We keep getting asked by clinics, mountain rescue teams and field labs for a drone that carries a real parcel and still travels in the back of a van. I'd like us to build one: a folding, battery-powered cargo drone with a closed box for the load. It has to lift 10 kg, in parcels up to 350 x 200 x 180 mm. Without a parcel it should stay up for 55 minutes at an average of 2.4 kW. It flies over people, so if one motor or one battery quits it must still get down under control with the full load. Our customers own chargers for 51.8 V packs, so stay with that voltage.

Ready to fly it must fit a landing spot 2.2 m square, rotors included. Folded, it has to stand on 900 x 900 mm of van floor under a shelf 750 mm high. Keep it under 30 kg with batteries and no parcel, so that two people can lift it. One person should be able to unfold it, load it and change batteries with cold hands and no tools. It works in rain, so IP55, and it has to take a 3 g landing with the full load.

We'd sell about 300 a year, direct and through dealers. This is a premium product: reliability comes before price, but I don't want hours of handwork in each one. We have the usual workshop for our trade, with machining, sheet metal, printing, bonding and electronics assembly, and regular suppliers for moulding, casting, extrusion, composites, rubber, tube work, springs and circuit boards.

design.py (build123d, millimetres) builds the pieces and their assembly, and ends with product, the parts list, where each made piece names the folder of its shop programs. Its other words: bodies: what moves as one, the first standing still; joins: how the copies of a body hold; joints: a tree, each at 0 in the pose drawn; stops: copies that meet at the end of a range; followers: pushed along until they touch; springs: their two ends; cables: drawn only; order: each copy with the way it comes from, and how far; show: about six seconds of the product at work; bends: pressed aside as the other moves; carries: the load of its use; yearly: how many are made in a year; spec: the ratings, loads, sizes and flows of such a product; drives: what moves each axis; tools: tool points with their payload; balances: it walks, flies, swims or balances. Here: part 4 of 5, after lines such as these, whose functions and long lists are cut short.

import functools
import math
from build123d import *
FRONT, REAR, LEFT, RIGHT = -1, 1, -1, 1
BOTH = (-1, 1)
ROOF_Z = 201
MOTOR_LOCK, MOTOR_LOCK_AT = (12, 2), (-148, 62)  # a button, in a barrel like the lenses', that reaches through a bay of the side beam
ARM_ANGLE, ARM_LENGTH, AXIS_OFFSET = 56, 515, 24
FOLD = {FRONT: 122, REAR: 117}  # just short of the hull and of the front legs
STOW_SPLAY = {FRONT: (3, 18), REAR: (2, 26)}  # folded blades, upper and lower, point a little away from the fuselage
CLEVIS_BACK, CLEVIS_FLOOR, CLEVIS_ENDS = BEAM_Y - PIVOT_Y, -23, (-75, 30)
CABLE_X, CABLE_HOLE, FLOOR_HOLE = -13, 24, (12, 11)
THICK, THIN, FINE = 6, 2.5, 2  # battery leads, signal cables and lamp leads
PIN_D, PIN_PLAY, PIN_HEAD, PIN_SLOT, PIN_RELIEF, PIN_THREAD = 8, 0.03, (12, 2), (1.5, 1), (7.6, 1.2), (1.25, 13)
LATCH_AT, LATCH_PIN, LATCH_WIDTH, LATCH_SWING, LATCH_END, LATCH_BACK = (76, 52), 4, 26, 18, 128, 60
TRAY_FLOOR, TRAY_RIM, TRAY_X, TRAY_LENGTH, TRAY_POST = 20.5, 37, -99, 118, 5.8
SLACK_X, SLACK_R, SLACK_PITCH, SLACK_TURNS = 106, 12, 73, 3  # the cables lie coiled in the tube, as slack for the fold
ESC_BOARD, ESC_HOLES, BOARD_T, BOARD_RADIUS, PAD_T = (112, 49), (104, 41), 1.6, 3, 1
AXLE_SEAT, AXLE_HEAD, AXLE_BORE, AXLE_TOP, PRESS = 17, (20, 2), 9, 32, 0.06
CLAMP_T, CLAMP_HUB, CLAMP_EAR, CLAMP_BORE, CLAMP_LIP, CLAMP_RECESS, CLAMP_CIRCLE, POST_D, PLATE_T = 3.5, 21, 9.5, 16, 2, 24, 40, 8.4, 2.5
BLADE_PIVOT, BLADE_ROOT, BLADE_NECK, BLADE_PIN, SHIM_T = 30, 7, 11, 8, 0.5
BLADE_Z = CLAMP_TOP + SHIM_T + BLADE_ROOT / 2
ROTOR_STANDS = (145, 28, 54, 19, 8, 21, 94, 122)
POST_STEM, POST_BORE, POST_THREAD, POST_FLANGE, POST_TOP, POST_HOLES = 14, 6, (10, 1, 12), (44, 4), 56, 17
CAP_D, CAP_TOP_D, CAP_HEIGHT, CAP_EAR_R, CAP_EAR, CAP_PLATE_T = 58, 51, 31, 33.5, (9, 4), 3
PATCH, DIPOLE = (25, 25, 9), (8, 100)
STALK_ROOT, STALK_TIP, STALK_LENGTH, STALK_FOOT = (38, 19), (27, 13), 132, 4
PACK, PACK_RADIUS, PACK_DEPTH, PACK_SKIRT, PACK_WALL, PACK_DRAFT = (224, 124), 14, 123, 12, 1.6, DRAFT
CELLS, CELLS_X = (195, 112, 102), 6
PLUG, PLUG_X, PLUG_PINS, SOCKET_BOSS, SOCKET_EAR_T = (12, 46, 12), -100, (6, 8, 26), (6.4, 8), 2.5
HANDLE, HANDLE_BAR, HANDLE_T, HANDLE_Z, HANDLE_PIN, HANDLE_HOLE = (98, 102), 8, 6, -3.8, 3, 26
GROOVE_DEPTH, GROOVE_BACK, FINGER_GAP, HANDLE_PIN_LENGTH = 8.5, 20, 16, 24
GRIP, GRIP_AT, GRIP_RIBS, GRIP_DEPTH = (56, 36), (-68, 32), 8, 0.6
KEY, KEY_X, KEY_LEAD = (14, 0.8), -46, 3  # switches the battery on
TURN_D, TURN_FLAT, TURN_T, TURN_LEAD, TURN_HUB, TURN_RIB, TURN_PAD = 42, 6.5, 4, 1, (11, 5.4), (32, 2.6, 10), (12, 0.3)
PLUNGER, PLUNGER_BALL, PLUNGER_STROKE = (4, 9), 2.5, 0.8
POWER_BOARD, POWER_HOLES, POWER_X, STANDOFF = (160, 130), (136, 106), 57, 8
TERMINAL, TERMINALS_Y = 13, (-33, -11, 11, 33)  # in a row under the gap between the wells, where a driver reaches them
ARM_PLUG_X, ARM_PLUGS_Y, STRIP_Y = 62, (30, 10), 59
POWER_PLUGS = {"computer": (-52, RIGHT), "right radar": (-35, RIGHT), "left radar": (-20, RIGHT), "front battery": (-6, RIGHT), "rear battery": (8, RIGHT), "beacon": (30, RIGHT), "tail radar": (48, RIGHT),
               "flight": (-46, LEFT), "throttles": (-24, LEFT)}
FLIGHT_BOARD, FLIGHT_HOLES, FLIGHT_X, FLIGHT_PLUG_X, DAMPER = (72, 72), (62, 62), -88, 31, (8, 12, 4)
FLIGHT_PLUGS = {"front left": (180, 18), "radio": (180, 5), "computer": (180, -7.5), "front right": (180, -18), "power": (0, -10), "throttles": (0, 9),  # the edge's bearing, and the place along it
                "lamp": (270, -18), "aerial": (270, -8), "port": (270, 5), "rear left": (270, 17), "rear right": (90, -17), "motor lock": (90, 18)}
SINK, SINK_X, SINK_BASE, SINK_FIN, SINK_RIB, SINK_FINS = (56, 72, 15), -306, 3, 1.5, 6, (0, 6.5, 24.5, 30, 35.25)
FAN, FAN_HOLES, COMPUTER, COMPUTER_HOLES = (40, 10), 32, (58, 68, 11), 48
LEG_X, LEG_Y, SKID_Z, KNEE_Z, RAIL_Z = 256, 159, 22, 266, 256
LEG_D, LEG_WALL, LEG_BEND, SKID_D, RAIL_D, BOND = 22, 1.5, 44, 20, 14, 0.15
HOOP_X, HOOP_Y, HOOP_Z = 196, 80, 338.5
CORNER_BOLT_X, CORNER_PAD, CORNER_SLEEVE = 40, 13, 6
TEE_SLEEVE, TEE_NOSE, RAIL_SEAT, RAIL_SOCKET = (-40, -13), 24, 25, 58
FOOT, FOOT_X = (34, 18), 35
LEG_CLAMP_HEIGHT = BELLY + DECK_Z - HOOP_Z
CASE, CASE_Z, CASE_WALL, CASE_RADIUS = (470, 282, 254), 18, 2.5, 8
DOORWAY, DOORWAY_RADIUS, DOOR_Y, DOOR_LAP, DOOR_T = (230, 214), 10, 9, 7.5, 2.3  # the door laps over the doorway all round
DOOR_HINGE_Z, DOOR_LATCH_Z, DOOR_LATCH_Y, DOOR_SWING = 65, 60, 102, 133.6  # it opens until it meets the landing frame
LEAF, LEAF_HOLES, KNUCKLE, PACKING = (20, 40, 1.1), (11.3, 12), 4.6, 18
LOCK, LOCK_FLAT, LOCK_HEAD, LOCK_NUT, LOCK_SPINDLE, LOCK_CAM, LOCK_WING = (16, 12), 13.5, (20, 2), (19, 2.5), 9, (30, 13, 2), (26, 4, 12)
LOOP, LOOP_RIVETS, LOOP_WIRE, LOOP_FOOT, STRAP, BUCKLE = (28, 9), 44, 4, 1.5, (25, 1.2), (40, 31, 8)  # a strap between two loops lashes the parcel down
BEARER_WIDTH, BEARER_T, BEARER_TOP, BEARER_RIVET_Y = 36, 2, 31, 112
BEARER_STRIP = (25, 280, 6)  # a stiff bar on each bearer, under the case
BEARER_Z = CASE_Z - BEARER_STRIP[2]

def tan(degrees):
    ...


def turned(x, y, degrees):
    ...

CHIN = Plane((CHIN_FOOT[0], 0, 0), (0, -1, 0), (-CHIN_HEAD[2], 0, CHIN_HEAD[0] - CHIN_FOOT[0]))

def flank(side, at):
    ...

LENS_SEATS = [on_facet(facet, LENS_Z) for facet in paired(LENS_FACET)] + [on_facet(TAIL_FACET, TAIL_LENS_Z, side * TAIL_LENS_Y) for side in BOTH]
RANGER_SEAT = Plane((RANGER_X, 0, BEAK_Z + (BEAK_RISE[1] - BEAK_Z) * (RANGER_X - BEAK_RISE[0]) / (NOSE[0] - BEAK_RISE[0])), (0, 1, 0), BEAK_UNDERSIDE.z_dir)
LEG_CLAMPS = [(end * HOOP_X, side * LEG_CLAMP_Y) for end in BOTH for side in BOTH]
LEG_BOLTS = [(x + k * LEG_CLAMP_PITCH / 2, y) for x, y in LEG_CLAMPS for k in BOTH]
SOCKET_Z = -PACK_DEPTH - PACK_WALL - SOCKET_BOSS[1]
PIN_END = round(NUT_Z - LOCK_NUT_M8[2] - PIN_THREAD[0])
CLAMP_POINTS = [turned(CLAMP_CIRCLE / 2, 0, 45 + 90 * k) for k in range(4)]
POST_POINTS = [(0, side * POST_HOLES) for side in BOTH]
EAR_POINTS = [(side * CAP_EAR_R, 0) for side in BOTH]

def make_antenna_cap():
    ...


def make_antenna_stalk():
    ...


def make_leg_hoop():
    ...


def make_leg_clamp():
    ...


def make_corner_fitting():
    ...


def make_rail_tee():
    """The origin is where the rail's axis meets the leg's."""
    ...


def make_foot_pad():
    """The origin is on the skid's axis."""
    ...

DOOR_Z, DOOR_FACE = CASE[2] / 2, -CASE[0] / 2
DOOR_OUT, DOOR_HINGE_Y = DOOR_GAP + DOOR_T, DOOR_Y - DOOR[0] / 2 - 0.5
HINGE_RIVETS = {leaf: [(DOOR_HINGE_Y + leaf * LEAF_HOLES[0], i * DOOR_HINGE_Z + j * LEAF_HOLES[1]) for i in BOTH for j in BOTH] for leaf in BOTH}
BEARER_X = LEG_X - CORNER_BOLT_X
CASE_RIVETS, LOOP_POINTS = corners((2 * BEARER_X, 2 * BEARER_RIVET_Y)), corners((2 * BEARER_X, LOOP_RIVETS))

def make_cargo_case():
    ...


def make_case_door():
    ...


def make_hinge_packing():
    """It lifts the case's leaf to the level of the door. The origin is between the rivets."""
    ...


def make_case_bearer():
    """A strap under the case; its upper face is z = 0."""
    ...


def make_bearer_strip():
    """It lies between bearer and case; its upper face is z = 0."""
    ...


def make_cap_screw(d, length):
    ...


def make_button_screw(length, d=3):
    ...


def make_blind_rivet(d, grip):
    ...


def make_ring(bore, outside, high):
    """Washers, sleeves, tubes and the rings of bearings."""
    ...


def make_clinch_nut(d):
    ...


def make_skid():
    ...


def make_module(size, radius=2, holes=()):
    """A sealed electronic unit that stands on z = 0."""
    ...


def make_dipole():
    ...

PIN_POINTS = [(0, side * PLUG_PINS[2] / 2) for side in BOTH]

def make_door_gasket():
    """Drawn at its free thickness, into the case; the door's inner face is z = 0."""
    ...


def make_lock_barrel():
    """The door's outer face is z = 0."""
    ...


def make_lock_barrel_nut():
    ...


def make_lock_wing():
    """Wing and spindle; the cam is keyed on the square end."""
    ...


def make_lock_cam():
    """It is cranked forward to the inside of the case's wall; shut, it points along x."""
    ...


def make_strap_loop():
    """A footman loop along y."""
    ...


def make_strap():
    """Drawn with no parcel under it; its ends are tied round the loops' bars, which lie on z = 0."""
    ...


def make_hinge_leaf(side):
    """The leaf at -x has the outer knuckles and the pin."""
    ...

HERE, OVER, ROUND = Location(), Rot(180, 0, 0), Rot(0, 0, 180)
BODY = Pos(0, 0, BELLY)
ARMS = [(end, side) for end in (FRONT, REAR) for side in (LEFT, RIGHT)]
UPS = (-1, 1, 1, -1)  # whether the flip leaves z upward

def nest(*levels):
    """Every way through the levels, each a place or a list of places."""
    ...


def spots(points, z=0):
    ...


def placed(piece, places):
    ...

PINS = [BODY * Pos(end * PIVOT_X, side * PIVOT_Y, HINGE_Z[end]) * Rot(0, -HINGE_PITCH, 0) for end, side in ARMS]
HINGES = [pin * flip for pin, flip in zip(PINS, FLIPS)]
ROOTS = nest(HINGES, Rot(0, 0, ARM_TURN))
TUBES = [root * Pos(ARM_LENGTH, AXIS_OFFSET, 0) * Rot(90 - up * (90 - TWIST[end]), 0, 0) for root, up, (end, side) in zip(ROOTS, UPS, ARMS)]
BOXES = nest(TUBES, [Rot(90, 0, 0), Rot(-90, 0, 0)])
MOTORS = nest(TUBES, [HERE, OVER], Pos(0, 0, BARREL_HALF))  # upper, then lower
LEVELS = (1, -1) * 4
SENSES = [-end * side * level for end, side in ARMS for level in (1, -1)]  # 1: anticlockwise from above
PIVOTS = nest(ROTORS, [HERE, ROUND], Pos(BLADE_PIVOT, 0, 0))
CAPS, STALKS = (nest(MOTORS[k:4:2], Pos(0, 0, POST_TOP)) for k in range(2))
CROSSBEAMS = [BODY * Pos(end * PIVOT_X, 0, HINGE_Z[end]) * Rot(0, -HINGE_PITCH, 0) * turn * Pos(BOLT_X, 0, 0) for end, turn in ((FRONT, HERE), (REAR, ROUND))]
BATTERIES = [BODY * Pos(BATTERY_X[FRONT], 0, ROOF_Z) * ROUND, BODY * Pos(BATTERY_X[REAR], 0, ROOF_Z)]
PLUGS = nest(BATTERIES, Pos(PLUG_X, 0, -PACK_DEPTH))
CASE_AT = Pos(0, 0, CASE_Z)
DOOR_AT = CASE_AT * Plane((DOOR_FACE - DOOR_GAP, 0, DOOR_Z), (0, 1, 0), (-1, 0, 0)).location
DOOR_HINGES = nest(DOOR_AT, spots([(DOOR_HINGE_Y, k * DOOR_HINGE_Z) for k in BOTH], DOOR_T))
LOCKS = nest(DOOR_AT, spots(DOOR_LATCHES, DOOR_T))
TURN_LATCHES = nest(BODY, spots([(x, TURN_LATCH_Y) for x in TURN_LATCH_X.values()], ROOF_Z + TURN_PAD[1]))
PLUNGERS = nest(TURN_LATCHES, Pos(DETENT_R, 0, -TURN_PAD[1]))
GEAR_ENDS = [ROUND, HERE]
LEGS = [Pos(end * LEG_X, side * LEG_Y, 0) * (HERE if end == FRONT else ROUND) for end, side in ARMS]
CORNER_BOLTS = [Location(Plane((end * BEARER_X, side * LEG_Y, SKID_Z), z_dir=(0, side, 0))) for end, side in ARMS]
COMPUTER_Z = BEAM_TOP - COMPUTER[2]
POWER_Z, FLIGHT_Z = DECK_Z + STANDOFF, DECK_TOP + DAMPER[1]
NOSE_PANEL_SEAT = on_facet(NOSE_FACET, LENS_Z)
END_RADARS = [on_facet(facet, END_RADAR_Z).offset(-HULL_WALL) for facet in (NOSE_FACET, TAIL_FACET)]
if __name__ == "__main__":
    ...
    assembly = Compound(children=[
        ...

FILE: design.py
        *placed(make_button_screw(8), nest(CAPS, spots(POST_POINTS, CAP_PLATE_T))),  # Plate screw
        *placed(make_module(PATCH), nest(CAPS, Pos(0, 0, CAP_PLATE_T))),  # Satellite antenna
        *placed(make_antenna_cap(), nest(CAPS, Pos(0, 0, CAP_PLATE_T))),  # Antenna cap
        *placed(make_button_screw(8), nest(CAPS, spots(EAR_POINTS, CAP_PLATE_T + CAP_EAR[1]))),  # Cap screw
        *placed(make_dipole(), STALKS),  # Radio antenna
        *placed(make_antenna_stalk(), STALKS),  # Antenna stalk
        *placed(make_button_screw(8), nest(STALKS, spots(POST_POINTS, STALK_FOOT))),  # Stalk screw

        *placed(make_leg_hoop(), nest(GEAR_ENDS, Pos(HOOP_X, 0, HOOP_Z))),  # Leg hoop
        *placed(make_leg_clamp(), nest([Pos(0, 0, HOOP_Z), Pos(0, 0, HOOP_Z) * OVER], spots(LEG_CLAMPS))),  # Leg clamp
        *placed(make_cap_screw(4, 40), nest(spots(LEG_BOLTS, HOOP_Z - LEG_CLAMP_HEIGHT), OVER)),  # Leg bolt
        *placed(make_rail_tee(), nest(LEGS, Pos(0, 0, RAIL_Z))),  # Rail tee
        *placed(make_corner_fitting(), nest(LEGS, Pos(0, 0, SKID_Z))),  # Corner fitting
        *placed(make_foot_pad(), nest(LEGS, Pos(FOOT_X, 0, SKID_Z))),  # Foot pad
        *placed(make_skid(), [Pos(0, side * LEG_Y, SKID_Z) for side in BOTH]),  # Skid
        *placed(make_ring(RAIL_D - 3, RAIL_D, 2 * (LEG_X - RAIL_SEAT)), nest([Pos(RAIL_SEAT - LEG_X, side * LEG_Y, RAIL_Z) for side in BOTH], Plane.YZ)),  # Side rail
        *placed(make_ring(4.3, CORNER_SLEEVE, 2 * CORNER_PAD), nest(CORNER_BOLTS, Pos(0, 0, -CORNER_PAD))),  # Corner sleeve
        *placed(make_cap_screw(4, 30), nest(CORNER_BOLTS, Pos(0, 0, CORNER_PAD))),  # Corner bolt
        *placed(make_case_bearer(), [Pos(end * BEARER_X, 0, BEARER_Z) for end in BOTH]),  # Case bearer
        *placed(make_bearer_strip(), [CASE_AT * Pos(end * BEARER_X, 0, 0) for end in BOTH]),  # Bearer strip
        *placed(make_clinch_nut(4), nest(CORNER_BOLTS, Pos(0, 0, -CORNER_PAD - BEARER_T), OVER)),  # Bearer nut
        *placed(make_blind_rivet(4, BEARER_T + BEARER_STRIP[2] + CASE_WALL), nest(spots(CASE_RIVETS, BEARER_Z - BEARER_T), OVER)),  # Bearer rivet
        CASE_AT * make_cargo_case(),  # Cargo case-1
        *placed(make_strap_loop(), [CASE_AT * Pos(end * BEARER_X, 0, CASE_WALL) for end in BOTH]),  # Strap loop
        *placed(make_blind_rivet(4, BEARER_T + BEARER_STRIP[2] + CASE_WALL + LOOP_FOOT), nest(spots(LOOP_POINTS, BEARER_Z - BEARER_T), OVER)),  # Loop rivet
        CASE_AT * Pos(0, 0, CASE_WALL + LOOP[1]) * make_strap(),  # Lashing strap-1
        DOOR_AT * make_case_door(),  # Case door-1
        DOOR_AT * make_door_gasket(),  # Door gasket-1
        *placed(make_lock_barrel(), LOCKS),  # Lock barrel
        *placed(make_lock_barrel_nut(), nest(LOCKS, Pos(0, 0, -DOOR_T))),  # Lock nut
        *placed(make_lock_wing(), LOCKS),  # Lock wing
        *placed(make_lock_cam(), LOCKS),  # Lock cam
        *placed(make_hinge_packing(), nest(DOOR_HINGES, Pos(-LEAF_HOLES[0], 0, -DOOR_OUT))),  # Hinge packing
        *placed(make_hinge_leaf(-1), DOOR_HINGES),  # Case hinge leaf
        *placed(make_hinge_leaf(1), DOOR_HINGES),  # Door hinge leaf
        *placed(make_blind_rivet(3.2, LEAF[2] + DOOR_OUT + CASE_WALL), nest(DOOR_AT, spots(HINGE_RIVETS[-1], DOOR_T + LEAF[2]))),  # Packing rivet
        *placed(make_blind_rivet(3.2, LEAF[2] + DOOR_T), nest(DOOR_AT, spots(HINGE_RIVETS[1], DOOR_T + LEAF[2]))),  # Hinge rivet
    ])


# ---------------------------------------------------------------- The product

BLACK, WHITE, HULL_GREY, CASE_BLUE = "black plastic", "#eeeeee plastic", "#c6c5c3 plastic", "#a9b6c8 plastic"
ANODISED, PAINTED, CARBON, STEEL = "black anodised", "black paint", "#1b1c1e plastic", "blackened steel"
FOAM = "foam", "black rubber"
MADE = {
    "Top shell": ("ASA", WHITE), "Lower shell": ("ASA", HULL_GREY), "Chin panel": ("ASA", HULL_GREY), "Hinge fairing": ("ASA", HULL_GREY),
    "Lens pad": ("ABS", HULL_GREY), "Nose panel": ("ABS", HULL_GREY),
    "Front vent": ("ASA", WHITE), "Middle vent": ("ASA", WHITE), "Left rear vent": ("ASA", WHITE), "Right rear vent": ("ASA", WHITE),
    "Deck": ("aluminium 6061-T6", "aluminium"), "Nose shelf": ("aluminium 6061-T6", "aluminium"), "Crossbeam": ("aluminium 6061-T6", "aluminium"),
    "Left side beam": ("aluminium 5052-H32", ANODISED), "Right side beam": ("aluminium 5052-H32", ANODISED),
    "Power board": ("FR4", "green"), "Flight board": ("FR4", "green"), "Controller board": ("FR4", "green"),
    "Flight cover": ("aluminium 6061-T6", "aluminium"), "Heat sink": ("aluminium 6063-T6", ANODISED),
    "Battery well": ("PC-ABS V0", BLACK), "Battery case": ("PC-ABS V0", "dark grey plastic"), "Battery lid": ("PC-ABS V0", WHITE),
    "Battery handle": ("aluminium 6061-T6", "aluminium"), "Turn latch": ("PA6-GF30", WHITE),
    "Front clevis": ("aluminium 7075-T6", ANODISED), "Rear clevis": ("aluminium 7075-T6", ANODISED), "Arm root": ("aluminium 7075-T6", ANODISED),
    "Arm latch": ("aluminium 7075-T6", ANODISED), "Hinge pin": ("stainless steel 420", "stainless steel"), "Latch spring": ("stainless steel 304", "stainless steel"),
    "Motor barrel": ("aluminium A380", PAINTED), "Controller housing": ("PA6-GF30", BLACK), "Controller lid": ("aluminium A380", PAINTED),
    "Thermal pad": ("silicone", "grey rubber"),
    "Motor base": ("aluminium 6061-T6", ANODISED), "Motor axle": ("aluminium 7075-T6", ANODISED), "Motor bell": ("aluminium 6061-T6", ANODISED),
    "Bearing spacer": ("aluminium 6061-T6", "aluminium"), "Propeller clamp": ("aluminium 7075-T6", ANODISED), "Clamp plate": ("aluminium 7075-T6", ANODISED),
    "CCW blade": ("PA6-CF30", BLACK), "CW blade": ("PA6-CF30", BLACK),
    "Antenna post": ("aluminium 6061-T6", ANODISED), "Antenna plate": ("aluminium 6061-T6", ANODISED), "Antenna cap": ("ASA", "#2b2d31 plastic"), "Antenna stalk": ("ASA", BLACK),
    "Leg hoop": ("aluminium 6061-T6", ANODISED), "Leg clamp": ("aluminium 6061-T6", ANODISED), "Rail tee": ("PA6-GF30", BLACK), "Corner fitting": ("PA6-GF30", BLACK),
    "Foot pad": ("rubber EPDM", "black rubber"),
    "Cargo case": ("HDPE", CASE_BLUE), "Case door": ("ABS", CASE_BLUE), "Hinge packing": ("ABS", CASE_BLUE), "Case bearer": ("aluminium 5052-H32", ANODISED), "Bearer strip": ("aluminium 6061-T6", ANODISED),
    "Slot filter": FOAM, "Grille filter": FOAM, "Chin filter": FOAM,
    "Front left boot": FOAM, "Front right boot": FOAM, "Rear left boot": FOAM, "Rear right boot": FOAM,
}
STANDARD = {  # every screw in a metal thread goes in with medium thread lock
    "ISO7380 M3x8": ("Board screw", "Well screw", "Shelf screw", "Roof screw", "Plate screw", "Cap screw", "Stalk screw"),
    "ISO7380 M3x10": ("Belly screw",), "ISO7380 M3x20": ("Hub screw",), "ISO7380 M4x10": ("Blade screw",), "ISO4762 M3x16": ("Cover screw", "Fan screw", "Radio screw"), "ISO4762 M3x20": ("Computer screw",),
    "ISO4762 M4x10": ("Motor screw, thread lock",), "ISO4762 M4x30": ("Corner bolt",), "ISO4762 M4x40": ("Leg bolt",), "ISO4762 M5x20": ("Clevis bolt",),
    "TAPPING 2.9x9.5": ("Socket screw",), "TAPPING 2.9x13": ("Housing screw", "Lid screw"),
    "CLINCH M3": ("Beam nut", "Shelf nut", "Belly nut", "Damper nut"), "CLINCH M4": ("Deck nut", "Bearer nut"), "STANDOFF M3x8": ("Standoff",), "INSERT M4x6": ("Latch insert",),
    "ISO7040 M8": ("Hinge nut",), "ISO7089 M8": ("Hinge washer",), "MAGNET 3x10": ("Latch magnet",), "ISO2338 3x24": ("Handle pin",), "ISO4026 M5x6": ("Stop screw",),
    "BEARING 6902": ("Bearing inner ring", "Bearing outer ring"), "BEARING 6803": ("Lower bearing inner ring", "Lower bearing outer ring"),  # with rubber seals on both sides
}


def thread(male, d, pitch, start, end):
    return {"male": male, "d": d, "pitch": pitch, "from": [0, 0, start], "to": [0, 0, end]}


def unit(name, material, finish, grams, *threads):
    return {"bought": name, "material": material, "finish": finish, "grams": grams, **({"threads": list(threads)} if threads else {})}


RIVET = unit("blind rivet 4 x 8, ISO 15977", "aluminium AlMg3.5", "aluminium", 0.7) | {"set": True}
SMALL_RIVET = RIVET | {"bought": "blind rivet 3.2 x 8, ISO 15977", "grams": 0.4}
LONG_RIVET = RIVET | {"bought": "blind rivet 4 x 16, ISO 15977", "grams": 1}
TUBE_RIVET = unit("blind rivet 4 x 10, stainless A2, ISO 15983", "stainless steel 304", "stainless steel", 1.6) | {"set": True}
TUBE = unit("carbon fibre tube 35 x 32 x 453, drilled", "carbon fibre", CARBON, 110)
MOTOR = "frameless brushless outrunner motor 8015, stator 80 x 15, 75 KV, 52 V, 1.5 kW"
HINGE = unit("butt hinge 40 x 40 x 1.1, steel, 2 screws a leaf, 4 kg a pair", "zinc steel", "zinc steel", 8.6)
LOCK_UNIT = "quarter-turn wing latch, 16 mm barrel, sealed, with stops and detents, cam 30"
PLUNGER_UNIT = "ball plunger M4 x 9, slot, stainless, 4 to 9 N"
DOWEL = unit("hardened stainless dowel pin 6 x 50, ISO 8734 C1", "hardened stainless steel 420", "stainless steel", 11)
UNITS = {
    "Catch pin": DOWEL, "Stop pin": DOWEL, "Latch pin": DOWEL | {"bought": "hardened stainless dowel pin 4 x 40, ISO 8734 C1", "grams": 3.9},
    "Deck rivet": RIVET, "Bearer rivet": LONG_RIVET, "Loop rivet": LONG_RIVET, "Neck rivet": TUBE_RIVET, "Root rivet": TUBE_RIVET | {"finish": STEEL},
    "Hinge rivet": SMALL_RIVET, "Packing rivet": SMALL_RIVET | {"bought": "blind rivet 3.2 x 12, ISO 15977", "grams": 0.5},
    "Latch screw": unit("shoulder screw 5 x 6, M4, 12.9", "alloy steel 12.9", STEEL, 3.4, thread(True, 4, 0.7, -2, -8)),
    "Detent plunger": unit(PLUNGER_UNIT, "stainless steel 303", "stainless steel", 0.67, thread(True, PLUNGER[0], 0.7, -PLUNGER[1], 0)),
    "Detent ball": unit(PLUNGER_UNIT, "hardened stainless steel 420", "stainless steel", 0.06),
    "Lock barrel": unit(LOCK_UNIT, "PA6-GF30", BLACK, 3), "Lock nut": unit(LOCK_UNIT, "PA6-GF30", BLACK, 0.5),
    "Lock wing": unit(LOCK_UNIT, "PA6-GF30", BLACK, 3.5), "Lock cam": unit(LOCK_UNIT, "stainless steel 304", "stainless steel", 7),
    "Strap loop": unit("footman loop for 25 mm webbing, stainless", "stainless steel 304", "stainless steel", 7),
    "Lashing strap": unit("lashing strap 25 mm with cam buckle, 1.2 m, 125 daN", "polyester webbing", "black fabric", 40) | {"flexible": True},
    "Hub plug": unit("push-in rubber plug for a 16 mm hole", "rubber EPDM", "black rubber", 1.1),
    "Post seal": unit("V-ring seal for a 14 mm shaft", "rubber NBR", "black rubber", 0.6),
    "Breather": unit("push-in membrane vent for a 4 mm hole, IP67", "PA6", "#3a3d44 plastic", 0.1),
    "Thrust washer": unit("ptfe washer 8.2 x 18 x 0.5", "PTFE", "white plastic", 0.2),
    "Blade shim": unit("shim ring DIN 988 8 x 14 x 0.5, stainless", "stainless steel 304", "stainless steel", 0.4),
    "Friction washer": unit("friction washer 10.2 x 20 x 1, moulded brake lining", "phenolic laminate", "#4a3a2a plastic", 0.4),
    "Hinge disc spring": unit("disc spring DIN 2093 A 16, 8.2 x 16 x 0.9, stainless, 1000 N", "stainless spring steel 301", "stainless steel", 1.05) | {"flexible": True},
    "Preload washer": unit("nested wave spring washer 17 x 23 x 0.25, three turns, for 17 mm shaft, stainless, 2.1 high, 110 N at 1.35", "stainless spring steel 301", "stainless steel", 1.1) | {"flexible": True},
    "Latch washer": unit("wave spring washer 5 x 9 x 0.15, for 5 mm shaft, 25 N", "spring steel", "bright steel", 0.05) | {"flexible": True},
    "Blade washer": unit("disc spring DIN 2093 B 16, 8.2 x 16 x 0.6, stainless, 320 N", "stainless spring steel 301", "stainless steel", 0.7) | {"flexible": True},
    "Battery seal": unit("self-adhesive V-lip seal strip 5 x 0.6, EPDM, 680 long", "rubber EPDM", "black rubber", 4.5) | {"flexible": True},
    "Door gasket": unit("self-adhesive foam seal strip 6 x 4, closed-cell EPDM, 900 long", "foam", "black rubber", 2.8),
    "Seam gasket": unit("self-adhesive foam seal strip 2 x 2, closed-cell EPDM, 1820 long", "foam", "black rubber", 1),
    "Leg seal": unit("self-adhesive foam seal strip 2.5 x 3, closed-cell EPDM, 122 long", "foam", "black rubber", 0.1),
    "Battery key": unit("self-adhesive membrane switch, one key, 14 mm, sealed", "PET", WHITE, 0.2),
    "Large grommet": unit("split rubber grommet for a 25 mm hole, 25 x 21, 1.5 mm panel", "rubber", "black rubber", 1.4) | {"flexible": True},
    "Oval grommet": unit("split oval rubber grommet for a 38 x 14 slot, 1.5 mm panel", "rubber", "black rubber", 1.7) | {"flexible": True},
    "Front hinge grommet": unit("split multi-hole rubber grommet 24 x 7, for 2 cables of 7 and 2 of 2.5", "rubber EPDM", "black rubber", 2.9),
    "Rear hinge grommet": unit("split multi-hole rubber grommet 24 x 7, for 2 cables of 7", "rubber EPDM", "black rubber", 3),
    "Feed bush": unit("rubber cable seal 12 x 9.5, for a 7 mm cable", "rubber EPDM", "black rubber", 0.9),
    "Lamp bush": unit("rubber wire seal 4 x 2, for a 2 mm lead", "silicone", "black rubber", 0.03),
    "Phase grommet": unit("rubber cable entry insert 9 x 9.5, for a 6 mm cable", "rubber EPDM", "black rubber", 0.15),
    "Corner sleeve": unit("aluminium round spacer M4 x 26, plain, outside 6", "aluminium 6061-T6", "aluminium", 1),
    "Hinge bush": unit("plain bush 8 x 10 x 10, plastic", "filled pa6 with solid lubricant", "dark grey plastic", 0.4),
    "Axle circlip": unit("shaft circlip DIN 471 15 x 1, groove 14.3 x 1.1, stainless", "stainless spring steel 301", "stainless steel", 0.7) | {"flexible": True},
    "Case hinge leaf": HINGE, "Door hinge leaf": HINGE,
    "Front left tube": TUBE, "Front right tube": TUBE, "Rear left tube": TUBE, "Rear right tube": TUBE,
    "Skid": unit("carbon fibre tube 20 x 17 x 480, drilled", "carbon fibre", CARBON, 65),
    "Side rail": unit("carbon fibre tube 14 x 11 x 462", "carbon fibre", CARBON, 42),
    "Motor stator": unit(MOTOR, "laminated silicon steel", "steel", 115), "Stator winding": unit(MOTOR, "copper", "#c8501e paint", 75),
    "Magnet rotor": unit(MOTOR, "steel ring with neodymium magnets", PAINTED, 95),
    "Cell pack": unit("lithium battery 14S 51.8 V 22 Ah with protection board, 150 A fuse, pre-charge, ideal-diode switch, thermistor, CAN gauge and charge lamps", "lithium cells", "blue plastic", 4540),
    "Battery plug": unit("battery connector 120 A, 2 poles and 4 signal contacts, shrouded male", "PA6-GF30", BLACK, 22),
    "Battery socket": unit("battery connector 120 A, 2 poles and 4 signal contacts, touch-proof female", "PA6-GF30", BLACK, 24),
    "Damper": unit("silicone gel mount 8 x 12 M3, stud and tapped hole, 0.2 N/mm", "silicone", "grey rubber", 1.2, thread(True, 3, 0.5, 0, -4), thread(False, 3, 0.5, DAMPER[1], DAMPER[1] - 4.5)),
    "Vision computer": unit("vision computer module 24 V 15 W", "aluminium", "dark grey paint", 75),
    "Radio": unit("mesh radio and dual-antenna satellite receiver module 12 V 8 W", "aluminium", "aluminium", 50),
    "Fan": unit("axial fan 40 x 10, 12 V 1 W, sealed", "pbt, glass-filled", BLACK, 17),
    "Side radar": unit("millimetre-wave radar sensor 12 V 2 W, sealed", "PBT", BLACK, 45),
    "End radar": unit("millimetre-wave radar sensor 12 V 2 W", "PBT", BLACK, 25),
    "Fisheye camera": unit("fisheye camera 5 V 1 W, sealed", "aluminium", ANODISED, 9),
    "Pilot camera": unit("low-light camera 5 V 1 W", "aluminium", ANODISED, 9),
    "Range finder": unit("laser range sensor 5 V 0.5 W, sealed", "aluminium", ANODISED, 8),
    "Service port": unit("sealed USB-C panel socket with cap", "PC", BLACK, 4),
    "Status lamp": unit("LED status lamp 5 V 0.2 W", "PC", "#3a3d44 plastic", 1),
    "Motor lock": unit("latching push button, 16 mm barrel, 18 deep, changeover contact, sealed, IP67", "PBT", "red plastic", 7),
    "Beacon": unit("LED beacon 12 V 2 W", "PC", "clear", 5),
    "Arm lamp": unit("LED navigation lamp 12 V 1 W", "PC", "#8e9094 plastic", 2.5),
    "Arm switch": unit("Hall-effect proximity switch, 5 x 25, 5 V, omnipolar, on at 3.5 mT and off at 2 mT", "stainless steel", "stainless steel", 2.5),
    "Satellite antenna": unit("active GNSS patch antenna 25 x 25", "ceramic", "#d9c9a5 plastic", 14),
    "Whip antenna": unit("ADS-B whip antenna 1090 MHz", "PC", BLACK, 3),
    "Radio antenna": unit("sleeve dipole antenna 0.9 to 5.8 GHz", "PC", BLACK, 7),
}
PIECES = {name: {"folder": name.lower().replace(" ", "_"), "material": material, "finish": finish} for name, (material, finish) in MADE.items()}
PIECES |= {name: {"bought": size} for size, names in STANDARD.items() for name in names} | UNITS
PIECES["Antenna post"]["threads"] = [thread(True, *POST_THREAD[:2], AXLE_TOP - POST_THREAD[2], AXLE_TOP - 2)]
PIECES["Hinge pin"]["threads"] = [thread(True, PIN_D, PIN_THREAD[0], PIN_END, PIN_END + PIN_THREAD[1])]
PIECES["Motor axle"]["threads"] = [thread(False, *POST_THREAD[:2], AXLE_TOP, AXLE_TOP - POST_THREAD[2] - 2)]
for name in ("Hub screw", "Blade screw", "Lid screw", "Housing screw", "Leg bolt", "Clevis bolt"):
    PIECES[name]["finish"] = STEEL
for name in ("Handle pin", "Stop screw", "Hinge nut", "Hinge washer", "Belly screw", "Roof screw", "Plate screw", "Cap screw", "Stalk screw", "Corner bolt", "Motor screw, thread lock"):
    PIECES[name]["finish"] = "stainless steel"


def one(name, k=0):
    return f"{name}-{k + 1}"


def some(name, count, k=0):
    """The kth set of so many copies."""
    return [one(name, count * k + i) for i in range(count)]


def point(place, *at):
    return [round(v, 3) for v in (place * Pos(*at or (0, 0, 0))).position]


def way(place, *along):
    return [round(v, 6) for v in (place * Pos(*along)).position - place.position]


ARM_NAMES = ("front left", "front right", "rear left", "rear right")
ROTOR_NAMES = [f"{arm} {level} rotor" for arm in ARM_NAMES for level in ("upper", "lower")]
BLADE_NAMES = [f"{rotor[:-6]} blade {k}" for rotor in ROTOR_NAMES for k in (1, 2)]
TURN_NAMES, LOCK_NAMES = ("front battery latch", "rear battery latch"), ("upper door latch", "lower door latch")
PACK_NAMES = ("front", "rear")
CLEVISES = some("Front clevis", 2) + some("Rear clevis", 2)
TUBE_COPIES = [one(f"{arm.capitalize()} tube") for arm in ARM_NAMES]
GROMMETS = some("Front hinge grommet", 2) + some("Rear hinge grommet", 2)
BOOTS = [one(f"{arm.capitalize()} boot") for arm in ARM_NAMES]
BLADE_COPIES = [one("CCW blade" if SENSES[k // 2] > 0 else "CW blade", 2 * SENSES[:k // 2].count(SENSES[k // 2]) + k % 2) for k in range(16)]
HANDLE_SWING = round(180 - math.degrees(math.atan2(-HANDLE_Z, GROOVE_BACK) + math.asin(HANDLE_T / 2 / math.hypot(HANDLE_Z, GROOVE_BACK))), 1)
BLADE_FOLD = round(math.degrees(math.atan2(CLAMP_POINTS[0][1], CLAMP_POINTS[0][0] - BLADE_PIVOT) - math.asin((BLADE_NECK + POST_D / 2) / math.dist(CLAMP_POINTS[0], (BLADE_PIVOT, 0)))), 1)


def arm_copies(k):
    counts = {"Arm root": 1, "Hinge bush": 2, "Friction washer": 2, "Latch pin": 1, "Latch spring": 1, "Root rivet": 2, "Motor barrel": 1, "Neck rivet": 2, "Feed bush": 2, "Lamp bush": 2, "Phase grommet": 2,
              "Controller housing": 2, "Housing screw": 4, "Controller board": 2, "Thermal pad": 2, "Controller lid": 2, "Lid screw": 8, "Arm lamp": 2,
              "Motor base": 2, "Motor screw, thread lock": 8, "Motor axle": 2, "Motor stator": 2, "Stator winding": 2, "Preload washer": 2, "Bearing spacer": 2, "Lower bearing inner ring": 2, "Bearing inner ring": 2, "Axle circlip": 2}
    if ARMS[k][0] == FRONT:
        counts |= {"Antenna post": 2, "Post seal": 1, "Antenna plate": 1, "Plate screw": 2, "Satellite antenna": 1, "Antenna cap": 1, "Cap screw": 2, "Radio antenna": 1, "Antenna stalk": 1, "Stalk screw": 2}
    return [TUBE_COPIES[k]] + [copy for name, count in counts.items() for copy in some(name, count, k)]


def rotor_copies(m):
    counts = {"Motor bell": 1, "Magnet rotor": 1, "Lower bearing outer ring": 1, "Bearing outer ring": 1, "Propeller clamp": 1, "Clamp plate": 1, "Hub screw": 4, "Thrust washer": 2, "Blade shim": 2, "Blade washer": 2, "Blade screw": 2}
    return [copy for name, count in counts.items() for copy in some(name, count, m)] + [one("Hub plug", m // 2 - 2)] * (m in (4, 6))

BODIES = {"frame": ["Deck-1"], "door": ["Case door-1", "Door gasket-1", *some("Door hinge leaf", 2), *some("Hinge rivet", 4), *some("Lock barrel", 2), *some("Lock nut", 2)]}
BODIES |= {f"{arm} arm": arm_copies(k) for k, arm in enumerate(ARM_NAMES)} | {f"{arm} latch": [one("Arm latch", k), one("Latch magnet", k)] for k, arm in enumerate(ARM_NAMES)}
BODIES |= {name: rotor_copies(m) for m, name in enumerate(ROTOR_NAMES)} | {name: [copy] for name, copy in zip(BLADE_NAMES, BLADE_COPIES)}
BODIES |= {name: [one("Turn latch", k)] for k, name in enumerate(TURN_NAMES)} | {f"{name} detent": [one("Detent ball", k)] for k, name in enumerate(PACK_NAMES)}
BODIES |= {name: [one("Lock wing", k), one("Lock cam", k)] for k, name in enumerate(LOCK_NAMES)}
for k, name in enumerate(PACK_NAMES):
    BODIES[f"{name} battery"] = [one(piece, k) for piece in ("Battery case", "Cell pack", "Battery plug", "Battery lid", "Battery key")] + some("Handle pin", 2, k)
    BODIES[f"{name} handle"] = [one("Battery handle", k)]


def hinge(name, on, place, axis, at=(0, 0, 0), **more):
    return {"name": name, "type": "hinge", "on": on, "moves": name, "at": point(place, *at), "axis": way(place, *axis), **more}


def stowed(k):
    """An arm's rotors turned across it, with their blades folded toward the hinge."""
    pose = {}
    for m in (2 * k, 2 * k + 1):
        splay = UPS[k] * STOW_SPLAY[ARMS[k][0]][m % 2]
        pose[ROTOR_NAMES[m]] = SENSES[m] * ((90 - splay - ROTOR_STANDS[m] + 90) % 180 - 90)
        first = 1 if (SENSES[m] * pose[ROTOR_NAMES[m]] + ROTOR_STANDS[m]) % 360 < 180 else -1
        pose |= {BLADE_NAMES[2 * m]: 90 * first, BLADE_NAMES[2 * m + 1]: -90 * first}
    return pose


JOINTS, STOPS = [], []
for k, (arm, (end, side)) in enumerate(zip(ARM_NAMES, ARMS)):
    before = stowed(k % 2) | stowed(k % 2 + 2) | {f"{arm} latch": LATCH_SWING}
    if end == FRONT:  # the rear arms fold first
        before |= {f"{ARM_NAMES[k + 2]} latch": LATCH_SWING, f"{ARM_NAMES[k + 2]} arm": FOLD[REAR]}
    JOINTS.append(hinge(f"{arm} arm", "frame", HINGES[k], (0, 0, -1), range=[0, FOLD[end]], after=before, holds_by=[one("Friction washer", 2 * k), CLEVISES[k]]))
    JOINTS.append(hinge(f"{arm} latch", f"{arm} arm", ROOTS[k], (0, 0, -1), (*LATCH_AT, 0), range=[0, LATCH_SWING]))
    STOPS += [{"joint": f"{arm} arm", "at": at, "between": [one("Arm root", k), other]} for at, other in ((0, one("Stop screw", k)), (FOLD[end], one("Stop pin", k)))]
    STOPS += [{"joint": f"{arm} latch", "at": at, "between": [one("Arm latch", k), one("Arm root", k)]} for at in (0, LATCH_SWING)]
for m, name in enumerate(ROTOR_NAMES):
    JOINTS.append(hinge(name, f"{ARM_NAMES[m // 2]} arm", MOTORS[m], (0, 0, LEVELS[m] * SENSES[m])))
for b, name in enumerate(BLADE_NAMES):
    JOINTS.append(hinge(name, ROTOR_NAMES[b // 2], PIVOTS[b], (0, 0, LEVELS[b // 2]), (0, 0, BLADE_Z), range=[-BLADE_FOLD, BLADE_FOLD], holds_by=[one("Blade shim", b), BLADE_COPIES[b]]))
    STOPS += [{"joint": name, "at": k * BLADE_FOLD, "between": [BLADE_COPIES[b], one("Propeller clamp", b // 2)]} for k in BOTH]
for k, name in enumerate(TURN_NAMES):
    JOINTS.append(hinge(name, "frame", TURN_LATCHES[k], (0, 0, -1), range=[0, 180], holds_by=[one("Detent ball", k), one("Turn latch", k)]))
    JOINTS.append({"name": f"{PACK_NAMES[k]} detent", "type": "slide", "on": "frame", "moves": f"{PACK_NAMES[k]} detent", "at": point(PLUNGERS[k]), "axis": [0, 0, -1], "range": [0, PLUNGER_STROKE]})
    STOPS += [{"joint": name, "at": at, "between": [one("Turn latch", k), "Top shell-1"]} for at in (0, 180)]
for k, name in enumerate(PACK_NAMES):
    # A battery is lifted by hand and falls back; in flight its turn latch lies over the lid
    JOINTS.append({"name": f"{name} battery", "type": "slide", "on": "frame", "moves": f"{name} battery", "at": point(BATTERIES[k]), "axis": [0, 0, 1], "range": [0, PACK_DEPTH + 2 * TURN_RIB[2]], "comes_out": True, "holds_by": "hand", "after": {TURN_NAMES[k]: 180}})
    JOINTS.append(hinge(f"{name} handle", f"{name} battery", BATTERIES[k], (0, -1, 0), (0, 0, HANDLE_Z), range=[0, HANDLE_SWING], holds_by="hand"))
    STOPS += [{"joint": f"{name} battery", "at": 0, "between": [one("Battery case", k), one("Battery well", k)]}]
    STOPS += [{"joint": f"{name} handle", "at": at, "between": [one("Battery handle", k), one("Battery lid", k)]} for at in (0, HANDLE_SWING)]
JOINTS.append(hinge("door", "frame", DOOR_HINGES[0], (0, -1, 0), (0, 0, KNUCKLE / 2), range=[0, DOOR_SWING], after=dict.fromkeys(LOCK_NAMES, 90), holds_by=["Lock cam-1", "Cargo case-1"]))
JOINTS += [hinge(name, "door", LOCKS[k], (0, 0, -BOTH[k]), range=[0, 90], holds_by=[one("Lock wing", k), one("Lock barrel", k)]) for k, name in enumerate(LOCK_NAMES)]
STOPS += [{"joint": "door", "at": 0, "between": ["Door gasket-1", "Cargo case-1"]}, {"joint": "door", "at": DOOR_SWING, "between": ["Case door-1", "Corner fitting-1"]}]


def joined(how, copies, to):
    return [[copy, to, how] for copy in copies]


PANELS = ["Chin panel-1", *some("Front vent", 2), *some("Middle vent", 2), "Left rear vent-1", "Right rear vent-1", *some("Hinge fairing", 2), *some("Lens pad", 2), "Nose panel-1"]
SHELL_SENSORS = [*some("Side radar", 2), *some("End radar", 2), *some("Fisheye camera", 4), "Range finder-1", "Service port-1", "Status lamp-1", "Breather-1", "Whip antenna-1", "Motor lock-1"]
JOINS = joined("glue", PANELS + SHELL_SENSORS + BOOTS + some("Leg seal", 4), "Lower shell-1") + joined("glue", ["Pilot camera-1"], "Chin panel-1") + joined("glue", ["Beacon-1", "Seam gasket-1", *some("Battery seal", 2)], "Top shell-1")
JOINS += joined("press", some("Deck nut", 8) + some("Belly nut", 6) + some("Damper nut", 4) + some("Standoff", 4), "Deck-1") + joined("press", some("Shelf nut", 6), "Nose shelf-1")
JOINS += joined("press", some("Beam nut", 8), "Left side beam-1") + joined("press", some("Beam nut", 8, 1), "Right side beam-1")
JOINS += joined("press", some("Latch insert", 2), "Top shell-1")  # knurled and set with heat
JOINS += joined("glue", ["Chin filter-1"], "Chin panel-1") + joined("glue", ["Slot filter-2"], "Left rear vent-1") + joined("glue", ["Slot filter-4"], "Right rear vent-1")
JOINS += joined("snap", some("Oval grommet", 2), "Crossbeam-2") + joined("glue", ["Door gasket-1"], "Case door-1") + [["Lashing strap-1", loop, "tie"] for loop in some("Strap loop", 2)]
for k in range(2):
    JOINS += joined("snap", some("Large grommet", 2, k), one("Crossbeam", k))
    JOINS += joined("glue", [one("Slot filter", 2 * k)], one("Front vent", k)) + joined("glue", [one("Grille filter", k)], one("Middle vent", k))
    JOINS += joined("glue", [one("Cell pack", k), one("Battery plug", k)], one("Battery case", k)) + joined("weld", [one("Battery lid", k)], one("Battery case", k))  # ultrasonic
    JOINS += joined("glue", [*some("Handle pin", 2, k), one("Battery key", k)], one("Battery lid", k)) + joined("press", some("Bearer nut", 2, k), one("Case bearer", k))
    JOINS += joined("glue", [one("Satellite antenna", k)], one("Antenna plate", k)) + joined("glue", [one("Radio antenna", k)], one("Antenna post", 2 * k + 1))
    JOINS += joined("press", [one("Post seal", k)], one("Antenna post", 2 * k)) + joined("press", [one("Hub plug", k)], one("Propeller clamp", 4 + 2 * k))
for k in range(4):
    JOINS += joined("press", [one("Catch pin", k), one("Stop pin", k), GROMMETS[k]], CLEVISES[k]) + joined("glue", [one("Arm switch", k)], CLEVISES[k])
    JOINS += joined("glue", some("Friction washer", 2, k), one("Arm root", k)) + joined("glue", [one("Latch magnet", k)], one("Arm latch", k))
    JOINS += joined("press", [*some("Hinge bush", 2, k), one("Latch pin", k)], one("Arm root", k)) + joined("glue", [one("Arm root", k), one("Motor barrel", k)], TUBE_COPIES[k])
    JOINS += joined("clamp", some("Controller housing", 2, k), TUBE_COPIES[k]) + joined("press", some("Feed bush", 2, k), TUBE_COPIES[k])
    JOINS += joined("glue", [one("Rail tee", k), one("Corner fitting", k)], one("Leg hoop", k // 2)) + joined("glue", [one("Side rail", k % 2)], one("Rail tee", k))
    JOINS += joined("glue", [one("Skid", k % 2), one("Foot pad", k), one("Corner sleeve", k)], one("Corner fitting", k))
for m in range(8):
    JOINS += joined("press", [one("Motor axle", m)], one("Motor base", m)) + joined("glue", [one("Motor stator", m)], one("Motor base", m))
    JOINS += joined("press", [one("Lower bearing outer ring", m), one("Bearing outer ring", m)], one("Motor bell", m)) + joined("press", [one("Lamp bush", m)], one("Controller housing", m))
    JOINS += joined("glue", [one("Magnet rotor", m)], one("Motor bell", m)) + joined("glue", [one("Arm lamp", m), one("Phase grommet", m)], one("Controller housing", m))

UP, DOWN = [0, 0, 1], [0, 0, -1]


def put(copies, source=None, travel=40):
    return {"put": copies if isinstance(copies, list) else [copies], **({"from": source, "travel": travel} if source else {})}


def group(name, steps, source, travel):
    return [{"group": name, "steps": steps}, put(f"@{name}", source, travel)]


def motor_steps(m):
    """Motor and propeller are each built and balanced on the bench. The motor's screws are captive, and are driven through the bell's key holes."""
    out, back, name = way(MOTORS[m], 0, 0, 1), way(MOTORS[m], 0, 0, -1), ROTOR_NAMES[m][:-6]
    lower, upper = ([one(f"{bearing} outer ring", m), one(f"{bearing} inner ring", m)] for bearing in ("Lower bearing", "Bearing"))
    motor = [put(one("Motor base", m)), put(one("Motor axle", m), back, 50), put([one("Motor stator", m), one("Stator winding", m)], out)]
    motor += [put(copies, out) for copies in (some("Motor screw, thread lock", 4, m), one("Preload washer", m), one("Bearing spacer", m))]
    motor += group(f"{name} bell", [put(one("Motor bell", m)), put(lower, back), put(upper, out), put(one("Magnet rotor", m), back)], out, 40) + [put(one("Axle circlip", m), out)]
    stack = (some("Thrust washer", 2, m), BLADE_COPIES[2 * m:2 * m + 2], some("Blade shim", 2, m), some("Blade washer", 2, m), one("Clamp plate", m), some("Blade screw", 2, m))
    steps = group(f"{name} motor", motor, out, 30) + group(f"{name} propeller", [put(one("Propeller clamp", m)), *(put(copies, out) for copies in stack)], out, 30) + [put(some("Hub screw", 4, m), out)]
    if m < 4:
        k = m // 2
        above = (one("Antenna plate", k), some("Plate screw", 2, k), one("Satellite antenna", k), one("Antenna cap", k), some("Cap screw", 2, k)) if m % 2 == 0 else (one("Radio antenna", k), one("Antenna stalk", k), some("Stalk screw", 2, k))
        steps += group(f"{name} post", [put(one("Antenna post", m)), put(one("Post seal", k), back)], out, 40) if m % 2 == 0 else [put(one("Antenna post", m), out)]
        steps += [put(copies, out, DIPOLE[1] + 10) for copies in above]
    elif m % 2 == 0:
        steps += [put(one("Hub plug", m // 2 - 2), out)]
    return steps


def arm_steps(k):
    root, tube = ROOTS[k], TUBES[k]
    steps = [put(one("Arm root", k)), *(put(one(name, 2 * k + i), way(root, 0, 0, z)) for name in ("Hinge bush", "Friction washer") for i, z in enumerate((1, -1)))]
    steps += [put(one("Latch spring", k), way(root, 0, 1, 0)), put(one("Arm latch", k), way(root, 0, 1, 0)), put([one("Latch magnet", k), one("Latch pin", k)], way(root, 0, 0, 1), 50)]
    steps += [put(TUBE_COPIES[k], way(root, 1, 0, 0), 110), put(one("Motor barrel", k), way(root, 1, 0, 0), 50)]
    for i, z in enumerate((1, -1)):
        steps += [put(one("Root rivet", 2 * k + i), way(root, 0, 0, z)), put(one("Neck rivet", 2 * k + i), way(tube, 0, 0, z))]
    sides = [(m, way(BOXES[m], 0, 0, 1)) for m in (2 * k, 2 * k + 1)]
    steps += [put(one("Feed bush", m), out) for m, out in sides] + [put(one("Controller housing", m), out, 50) for m, out in sides] + [put(some("Housing screw", 2, m), out, 60) for m, out in sides]
    for m, out in sides:
        steps += [put(copies, out) for copies in ([one("Lamp bush", m), one("Phase grommet", m)], one("Controller board", m), one("Thermal pad", m), one("Controller lid", m), some("Lid screw", 4, m), one("Arm lamp", m))]
    return steps + motor_steps(2 * k) + motor_steps(2 * k + 1)


def turn_latch_steps(k):
    return [put(one(name, k), way(TURN_LATCHES[k], 0, 0, 1)) for name in ("Turn latch", "Latch washer", "Latch screw")]


ORDER = [put("Deck-1"), put(some("Deck nut", 8) + some("Belly nut", 6), UP), put(some("Standoff", 4) + some("Damper nut", 4), DOWN), put(some("Damper", 4), UP), put("Power board-1", UP), put(some("Board screw", 4), UP)]
ORDER += [put("Flight board-1", UP), put("Flight cover-1", UP), put(some("Cover screw", 4), UP)]
for k, name in enumerate(("Left", "Right")):
    ORDER += group(f"{name.lower()} beam", [put(f"{name} side beam-1"), put(some("Beam nut", 8, k), DOWN, 10)], UP, 60)
ORDER += [put(some("Deck rivet", 14), DOWN)]
for k, name in enumerate(PACK_NAMES):  # studs of the jig hold the crossbeams until the clevises are bolted on
    steps = [put(one("Crossbeam", k)), put(some("Large grommet", 2, k), way(CROSSBEAMS[k], 0, 0, -1), 20)]
    ORDER += group(f"{name} crossbeam", steps + [put(some("Oval grommet", 2), way(CROSSBEAMS[k], 1, 0, 0), 20)] * k, [2 * k - 1, 0, 0], 120)
ORDER += group("shelf", [put("Nose shelf-1"), put(some("Shelf nut", 6), DOWN), put("Vision computer-1", DOWN), put("Heat sink-1", DOWN), put(some("Computer screw", 4), UP), put("Fan-1", DOWN), put(some("Fan screw", 2), DOWN), put("Radio-1", UP), put(some("Radio screw", 2), UP)], UP, 70)
ORDER += [put(some("Shelf screw", 4), UP)]
SHELL_STEPS = [put("Lower shell-1"), put(some("Leg seal", 4), UP), put("Whip antenna-1", DOWN), put("Chin panel-1", way(CHIN.location, 0, 0, -1), 20), put(["Pilot camera-1", "Chin filter-1"], way(CHIN.location, 0, 0, -1), 20), put("Range finder-1", way(RANGER_SEAT.location, 0, 0, 1))]
SHELL_STEPS += [put(copy, way(seat.location, 0, 0, 1)) for copy, seat in zip([*some("Lens pad", 2), "Nose panel-1"], [*LENS_SEATS[:2], NOSE_PANEL_SEAT])]
SHELL_STEPS += [put(one("Fisheye camera", k), way(seat.location, 0, 0, 1)) for k, seat in enumerate(LENS_SEATS)] + [put(one("End radar", k), way(seat.location, 0, 0, -1), 20) for k, seat in enumerate(END_RADARS)]
for k, side in enumerate(BOTH):
    SHELL_STEPS += [put([one("Front vent", k), one("Middle vent", k), one("Side radar", k), *(["Left rear vent-1", "Service port-1", "Status lamp-1", "Breather-1"] if side == LEFT else ["Right rear vent-1"])], [0, side, 0])]
    SHELL_STEPS += [put([*some("Slot filter", 2, k), one("Grille filter", k), *BOOTS[k::2]], [0, -side, 0], 30)]
ORDER += group("hull", SHELL_STEPS, DOWN, 190) + [put(some("Belly screw", 6), DOWN), put("Motor lock-1", way(flank(RIGHT, MOTOR_LOCK_AT).location, 0, 0, 1))]
for k, arm in enumerate(ARM_NAMES):
    out, upward = way(HINGES[k], 0, 1, 0), way(PINS[k], 0, 0, 1)
    ORDER += group(f"{arm} clevis", [put(CLEVISES[k]), put(one("Stop pin", k), upward, 60), put([one("Arm switch", k), GROMMETS[k]], way(HINGES[k], 0, -1, 0)), put(one("Stop screw", k), out)], out, 60) + [put(some("Clevis bolt", 4, k), out, 70)]
GEAR_STEPS = []
for k, end in enumerate(PACK_NAMES):
    GEAR_STEPS += group(f"{end} legs", [put(one("Leg hoop", k)), put(some("Rail tee", 2, k), DOWN, 230), put(some("Corner fitting", 2, k), DOWN, 60), put(some("Foot pad", 2, k), DOWN)], [2 * k - 1, 0, 0], 80)
    GEAR_STEPS += [put(some("Skid", 2) + some("Side rail", 2), [1, 0, 0], 80)] if k == 0 else [put(some("Leg clamp", 4), UP)]
GEAR_STEPS += [put(one("Corner sleeve", k), [0, side, 0]) for k, (end, side) in enumerate(ARMS)]
ORDER += group("landing frame", GEAR_STEPS, DOWN, 40) + [put(some("Leg clamp", 4, 1), DOWN), put(some("Leg bolt", 8), DOWN, 50)]
for k, arm in enumerate(ARM_NAMES):
    ORDER += group(f"{arm} arm", arm_steps(k), way(HINGES[k], 0, 1, 0), 80)
    ORDER += [put([one("Hinge pin", k), one("Catch pin", k)], way(PINS[k], 0, 0, 1), 56)]
    ORDER += [put(copy, way(PINS[k], 0, 0, -1), 16) for copy in (*some("Hinge disc spring", 2, k), one("Hinge washer", k), one("Hinge nut", k))]
# All plugs are mated while the top is open; then the wells go in, and their leads are bolted on through the gap between them
for k, name in enumerate(PACK_NAMES):
    ORDER += group(f"{name} well", [put(one("Battery well", k)), put(one("Battery socket", k), DOWN), put(some("Socket screw", 2, k), DOWN)], UP, 110)
ORDER += [put(some("Well screw", 8), UP)]
ORDER += [put(one("Hinge fairing", k), [0, side, 0]) for k, side in enumerate(BOTH)]
ORDER += group("roof", [put("Top shell-1"), put([*some("Latch insert", 2), "Beacon-1"], UP), put(["Seam gasket-1", *some("Battery seal", 2)], DOWN), *(put([one("Detent plunger", k), one("Detent ball", k)], DOWN) for k in range(2))], UP, 60) + [put(some("Roof screw", 8), UP, 70)]
for k, name in enumerate(PACK_NAMES):
    steps = [put(one("Battery case", k)), put([one("Cell pack", k), one("Battery plug", k)], UP, 130), put(one("Battery lid", k), UP), put([one("Battery key", k), one("Battery handle", k)], UP)]
    ORDER += group(f"{name} battery", steps + [put(one("Handle pin", 2 * k + i), way(BATTERIES[k], 0, y, 0)) for i, y in enumerate((1, -1))], UP, 140) + turn_latch_steps(k)
FORWARD, REARWARD = [-1, 0, 0], [1, 0, 0]
CASE_STEPS = [put("Cargo case-1")]
for k, name in enumerate(PACK_NAMES):
    CASE_STEPS += [put(one("Bearer strip", k), DOWN)] + group(f"{name} bearer", [put(one("Case bearer", k)), *(put(one("Bearer nut", 2 * k + i), [0, -side, 0]) for i, side in enumerate(BOTH))], DOWN, 40)
CASE_STEPS += [{"put": [loop], "path": [[0, 0, DOOR_Z], [-CASE[0] - 20, 0, 0]]} for loop in some("Strap loop", 2)[::-1]] + [put(some("Bearer rivet", 4) + some("Loop rivet", 4), DOWN), {"put": ["Lashing strap-1"], "in_place": "threaded"}]
DOOR_STEPS = [put("Case door-1"), put("Door gasket-1", REARWARD), *(put([one("Case hinge leaf", k), one("Door hinge leaf", k)], FORWARD) for k in range(2)), put(some("Hinge rivet", 4), FORWARD)]
DOOR_STEPS += [put([one("Lock barrel", k), one("Lock wing", k)], FORWARD) for k in range(2)] + [put(some("Lock nut", 2), REARWARD), put(some("Lock cam", 2), REARWARD)]
CASE_STEPS += [{"group": "door", "steps": DOOR_STEPS}, {"put": ["@door"], "path": [[0, -LOCK_CAM[0] / 2, 0], [-40, 0, 0]]}, put(some("Hinge packing", 2), [0, -1, 0]), put(some("Packing rivet", 4), FORWARD)]
ORDER += group("case", CASE_STEPS, DOWN, 280) + [put(one("Corner bolt", k), [0, side, 0]) for k, (end, side) in enumerate(ARMS)]


def cable(d, finish, *runs):
    """Runs of (body, place, points); each corner is rounded to three diameters."""
    route = [(body, (place * Pos(*at)).position) for body, place, points in runs for at in points]
    ways = [(b - a).normalized() for (_, a), (_, b) in zip(route, route[1:])]
    through = [(*route[0], ways[0])]
    for (body, corner), into, onward in zip(route[1:], ways, ways[1:]):
        reach = max(3.05 * d * tan(into.get_angle(onward) / 2), d / 4)
        through += [(body, corner - into * reach, into), (body, corner + onward * reach, onward)]
    through.append((*route[-1], ways[-1]))
    return {"d": d, "finish": finish, "through": [[body, [round(v, 2) for v in at], [round(v, 4) for v in along]] for body, at, along in through]}


def inboard(*points):
    return "frame", BODY, points


def from_back(seat, depth, free=10):
    """The lead of a sensor, straight out of its back."""
    return "frame", BODY * seat.location, [(0, 0, -depth), (0, 0, -depth - free)]


def through_clevis(k, across, z):
    return "frame", HINGES[k], [(CABLE_X + across, CLEVIS_FLOOR + 8, z)]


def slack(k, start):
    """A loose coil along the inside of an arm's tube."""
    rounds = [(angle, *turned(SLACK_R, 0, start + angle)) for angle in range(0, 360 * SLACK_TURNS + 1, 60)]
    lead = {0: -SLACK_R / 2, 360 * SLACK_TURNS: SLACK_R / 2}
    return f"{ARM_NAMES[k]} arm", ROOTS[k], [(SLACK_X + SLACK_PITCH * angle / 360 + lead.get(angle, 0), AXIS_OFFSET + y, z) for angle, y, z in rounds]


def to_flight_board(name, free=17):
    bearing, along = FLIGHT_PLUGS[name]
    return "frame", BODY * Pos(FLIGHT_X, 0, FLIGHT_LEAD_Z) * Rot(0, 0, bearing), [(FLIGHT_PLUG_X + free, along, 0), (FLIGHT_PLUG_X, along, 0)]


def to_power_board(name, z):
    x, side = POWER_PLUGS[name]
    return inboard((POWER_X + x, side * STRIP_Y, z), (POWER_X + x, side * STRIP_Y, POWER_TOP))


def backward(run):
    return *run[:2], run[2][::-1]


def to_computer(side, x):
    return inboard((SINK_X + x, side * (COMPUTER[1] / 2 + 12), COMPUTER_Z + 5), (SINK_X + x, side * COMPUTER[1] / 2, COMPUTER_Z + 5))


# Rails. 51.8 V (58.8 V full): two batteries, 120 A each, in parallel on the power board; 30 A at peak, fused at 40 A, to each of the eight controller boards, which give 40 A to their motors.
# Each battery has its own fuse, pre-charge and ideal-diode switch. It stays off until the loop through its signal contacts is closed, and reports charge, current and heat by CAN.
# The power board has four converters of 1 A: 12 V for the flight board; 12 V for the radio, which also backs the flight board up; 12 V for radars and beacon, each behind a polyfuse;
# and 24 V for the vision computer, which feeds fan, cameras, range finder and nose radar.
# 5 V and 3.3 V, 1 A, on the flight board; arm switches and status lamp lie behind a polyfuse. An arm switch is made only when its hook is home, and the motors arm only with all four made.
# The radio has its own wires to the flight board, for the pilot's commands, the stop button, position and two-antenna heading; the vision computer is not in that path.
# Each motor has a sensorless controller on its arm, which takes its commands by CAN at 500 kbit/s, with a PWM wire as back-up, and feeds the lamp beside it. Batteries and radars have a second bus.
# Wires: 8 AWG with ring lugs from each battery; 2 x 14 AWG, a CAN pair and PWM to each controller; 3 x 14 AWG to each motor. Each bundle is drawn as one round cable
# Each cable has a plug of its own. Motor leads have bullet plugs, and the beacon's lead an in-line plug under the roof; these are not drawn
# The motors have no brakes or encoders, and the stop button is on the pilot's radio.
# The motor lock on the hull keeps them from arming. The flight board reads its changeover contact only before they arm, so that no fault in it stops them in flight.
POWER_TOP, FLIGHT_LEAD_Z, BOARD_FACE, RUN_Z, LUG_Z, WIRE = POWER_Z + BOARD_T, FLIGHT_Z + BOARD_T + 2.4, TRAY_RIM - BOARD_T, 44, POWER_Z + BOARD_T + 10, "black rubber"
SOCKET_UNDERSIDE = SOCKET_Z + PACK_DEPTH - SOCKET_EAR_T
CABLES = []
for name, plug, terminals in zip(PACK_NAMES, PLUGS, (TERMINALS_Y[2::-2], TERMINALS_Y[1::2])):
    for (x, y), finish, terminal in zip(PIN_POINTS, ("red rubber", WIRE), terminals):
        CABLES.append(cable(THICK, finish, (f"{name} battery", plug, [(CELLS_X - CELLS[0] / 2 - PLUG_X, y, PLUG[2] + 38), (x, y, PLUG[2] + 26), (x, y, PLUG[2])])))
        CABLES.append(cable(THICK, finish, ("frame", plug, [(x, y, SOCKET_UNDERSIDE), (x, y, LUG_Z - ROOF_Z + PACK_DEPTH)]), inboard((POWER_X, terminal, LUG_Z))))
    CABLES.append(cable(THIN, "grey rubber", (f"{name} battery", plug, [(CELLS_X - CELLS[0] / 2 - PLUG_X, 0, PLUG[2] + 24), (0, 0, PLUG[2] + 14), (0, 0, PLUG[2])])))
    CABLES.append(cable(THIN, "grey rubber", ("frame", plug, [(0, 0, SOCKET_UNDERSIDE), (0, 0, SOCKET_UNDERSIDE - 16), (24, 0, SOCKET_UNDERSIDE - 16)]), to_power_board(f"{name} battery", RUN_Z)))
for name, battery in zip(PACK_NAMES, BATTERIES):
    CABLES.append(cable(FINE, "grey rubber", (f"{name} battery", battery, [(KEY_X, 0, -GRIP_DEPTH), (KEY_X, 0, PACK_WALL - PACK_DEPTH + CELLS[2])])))
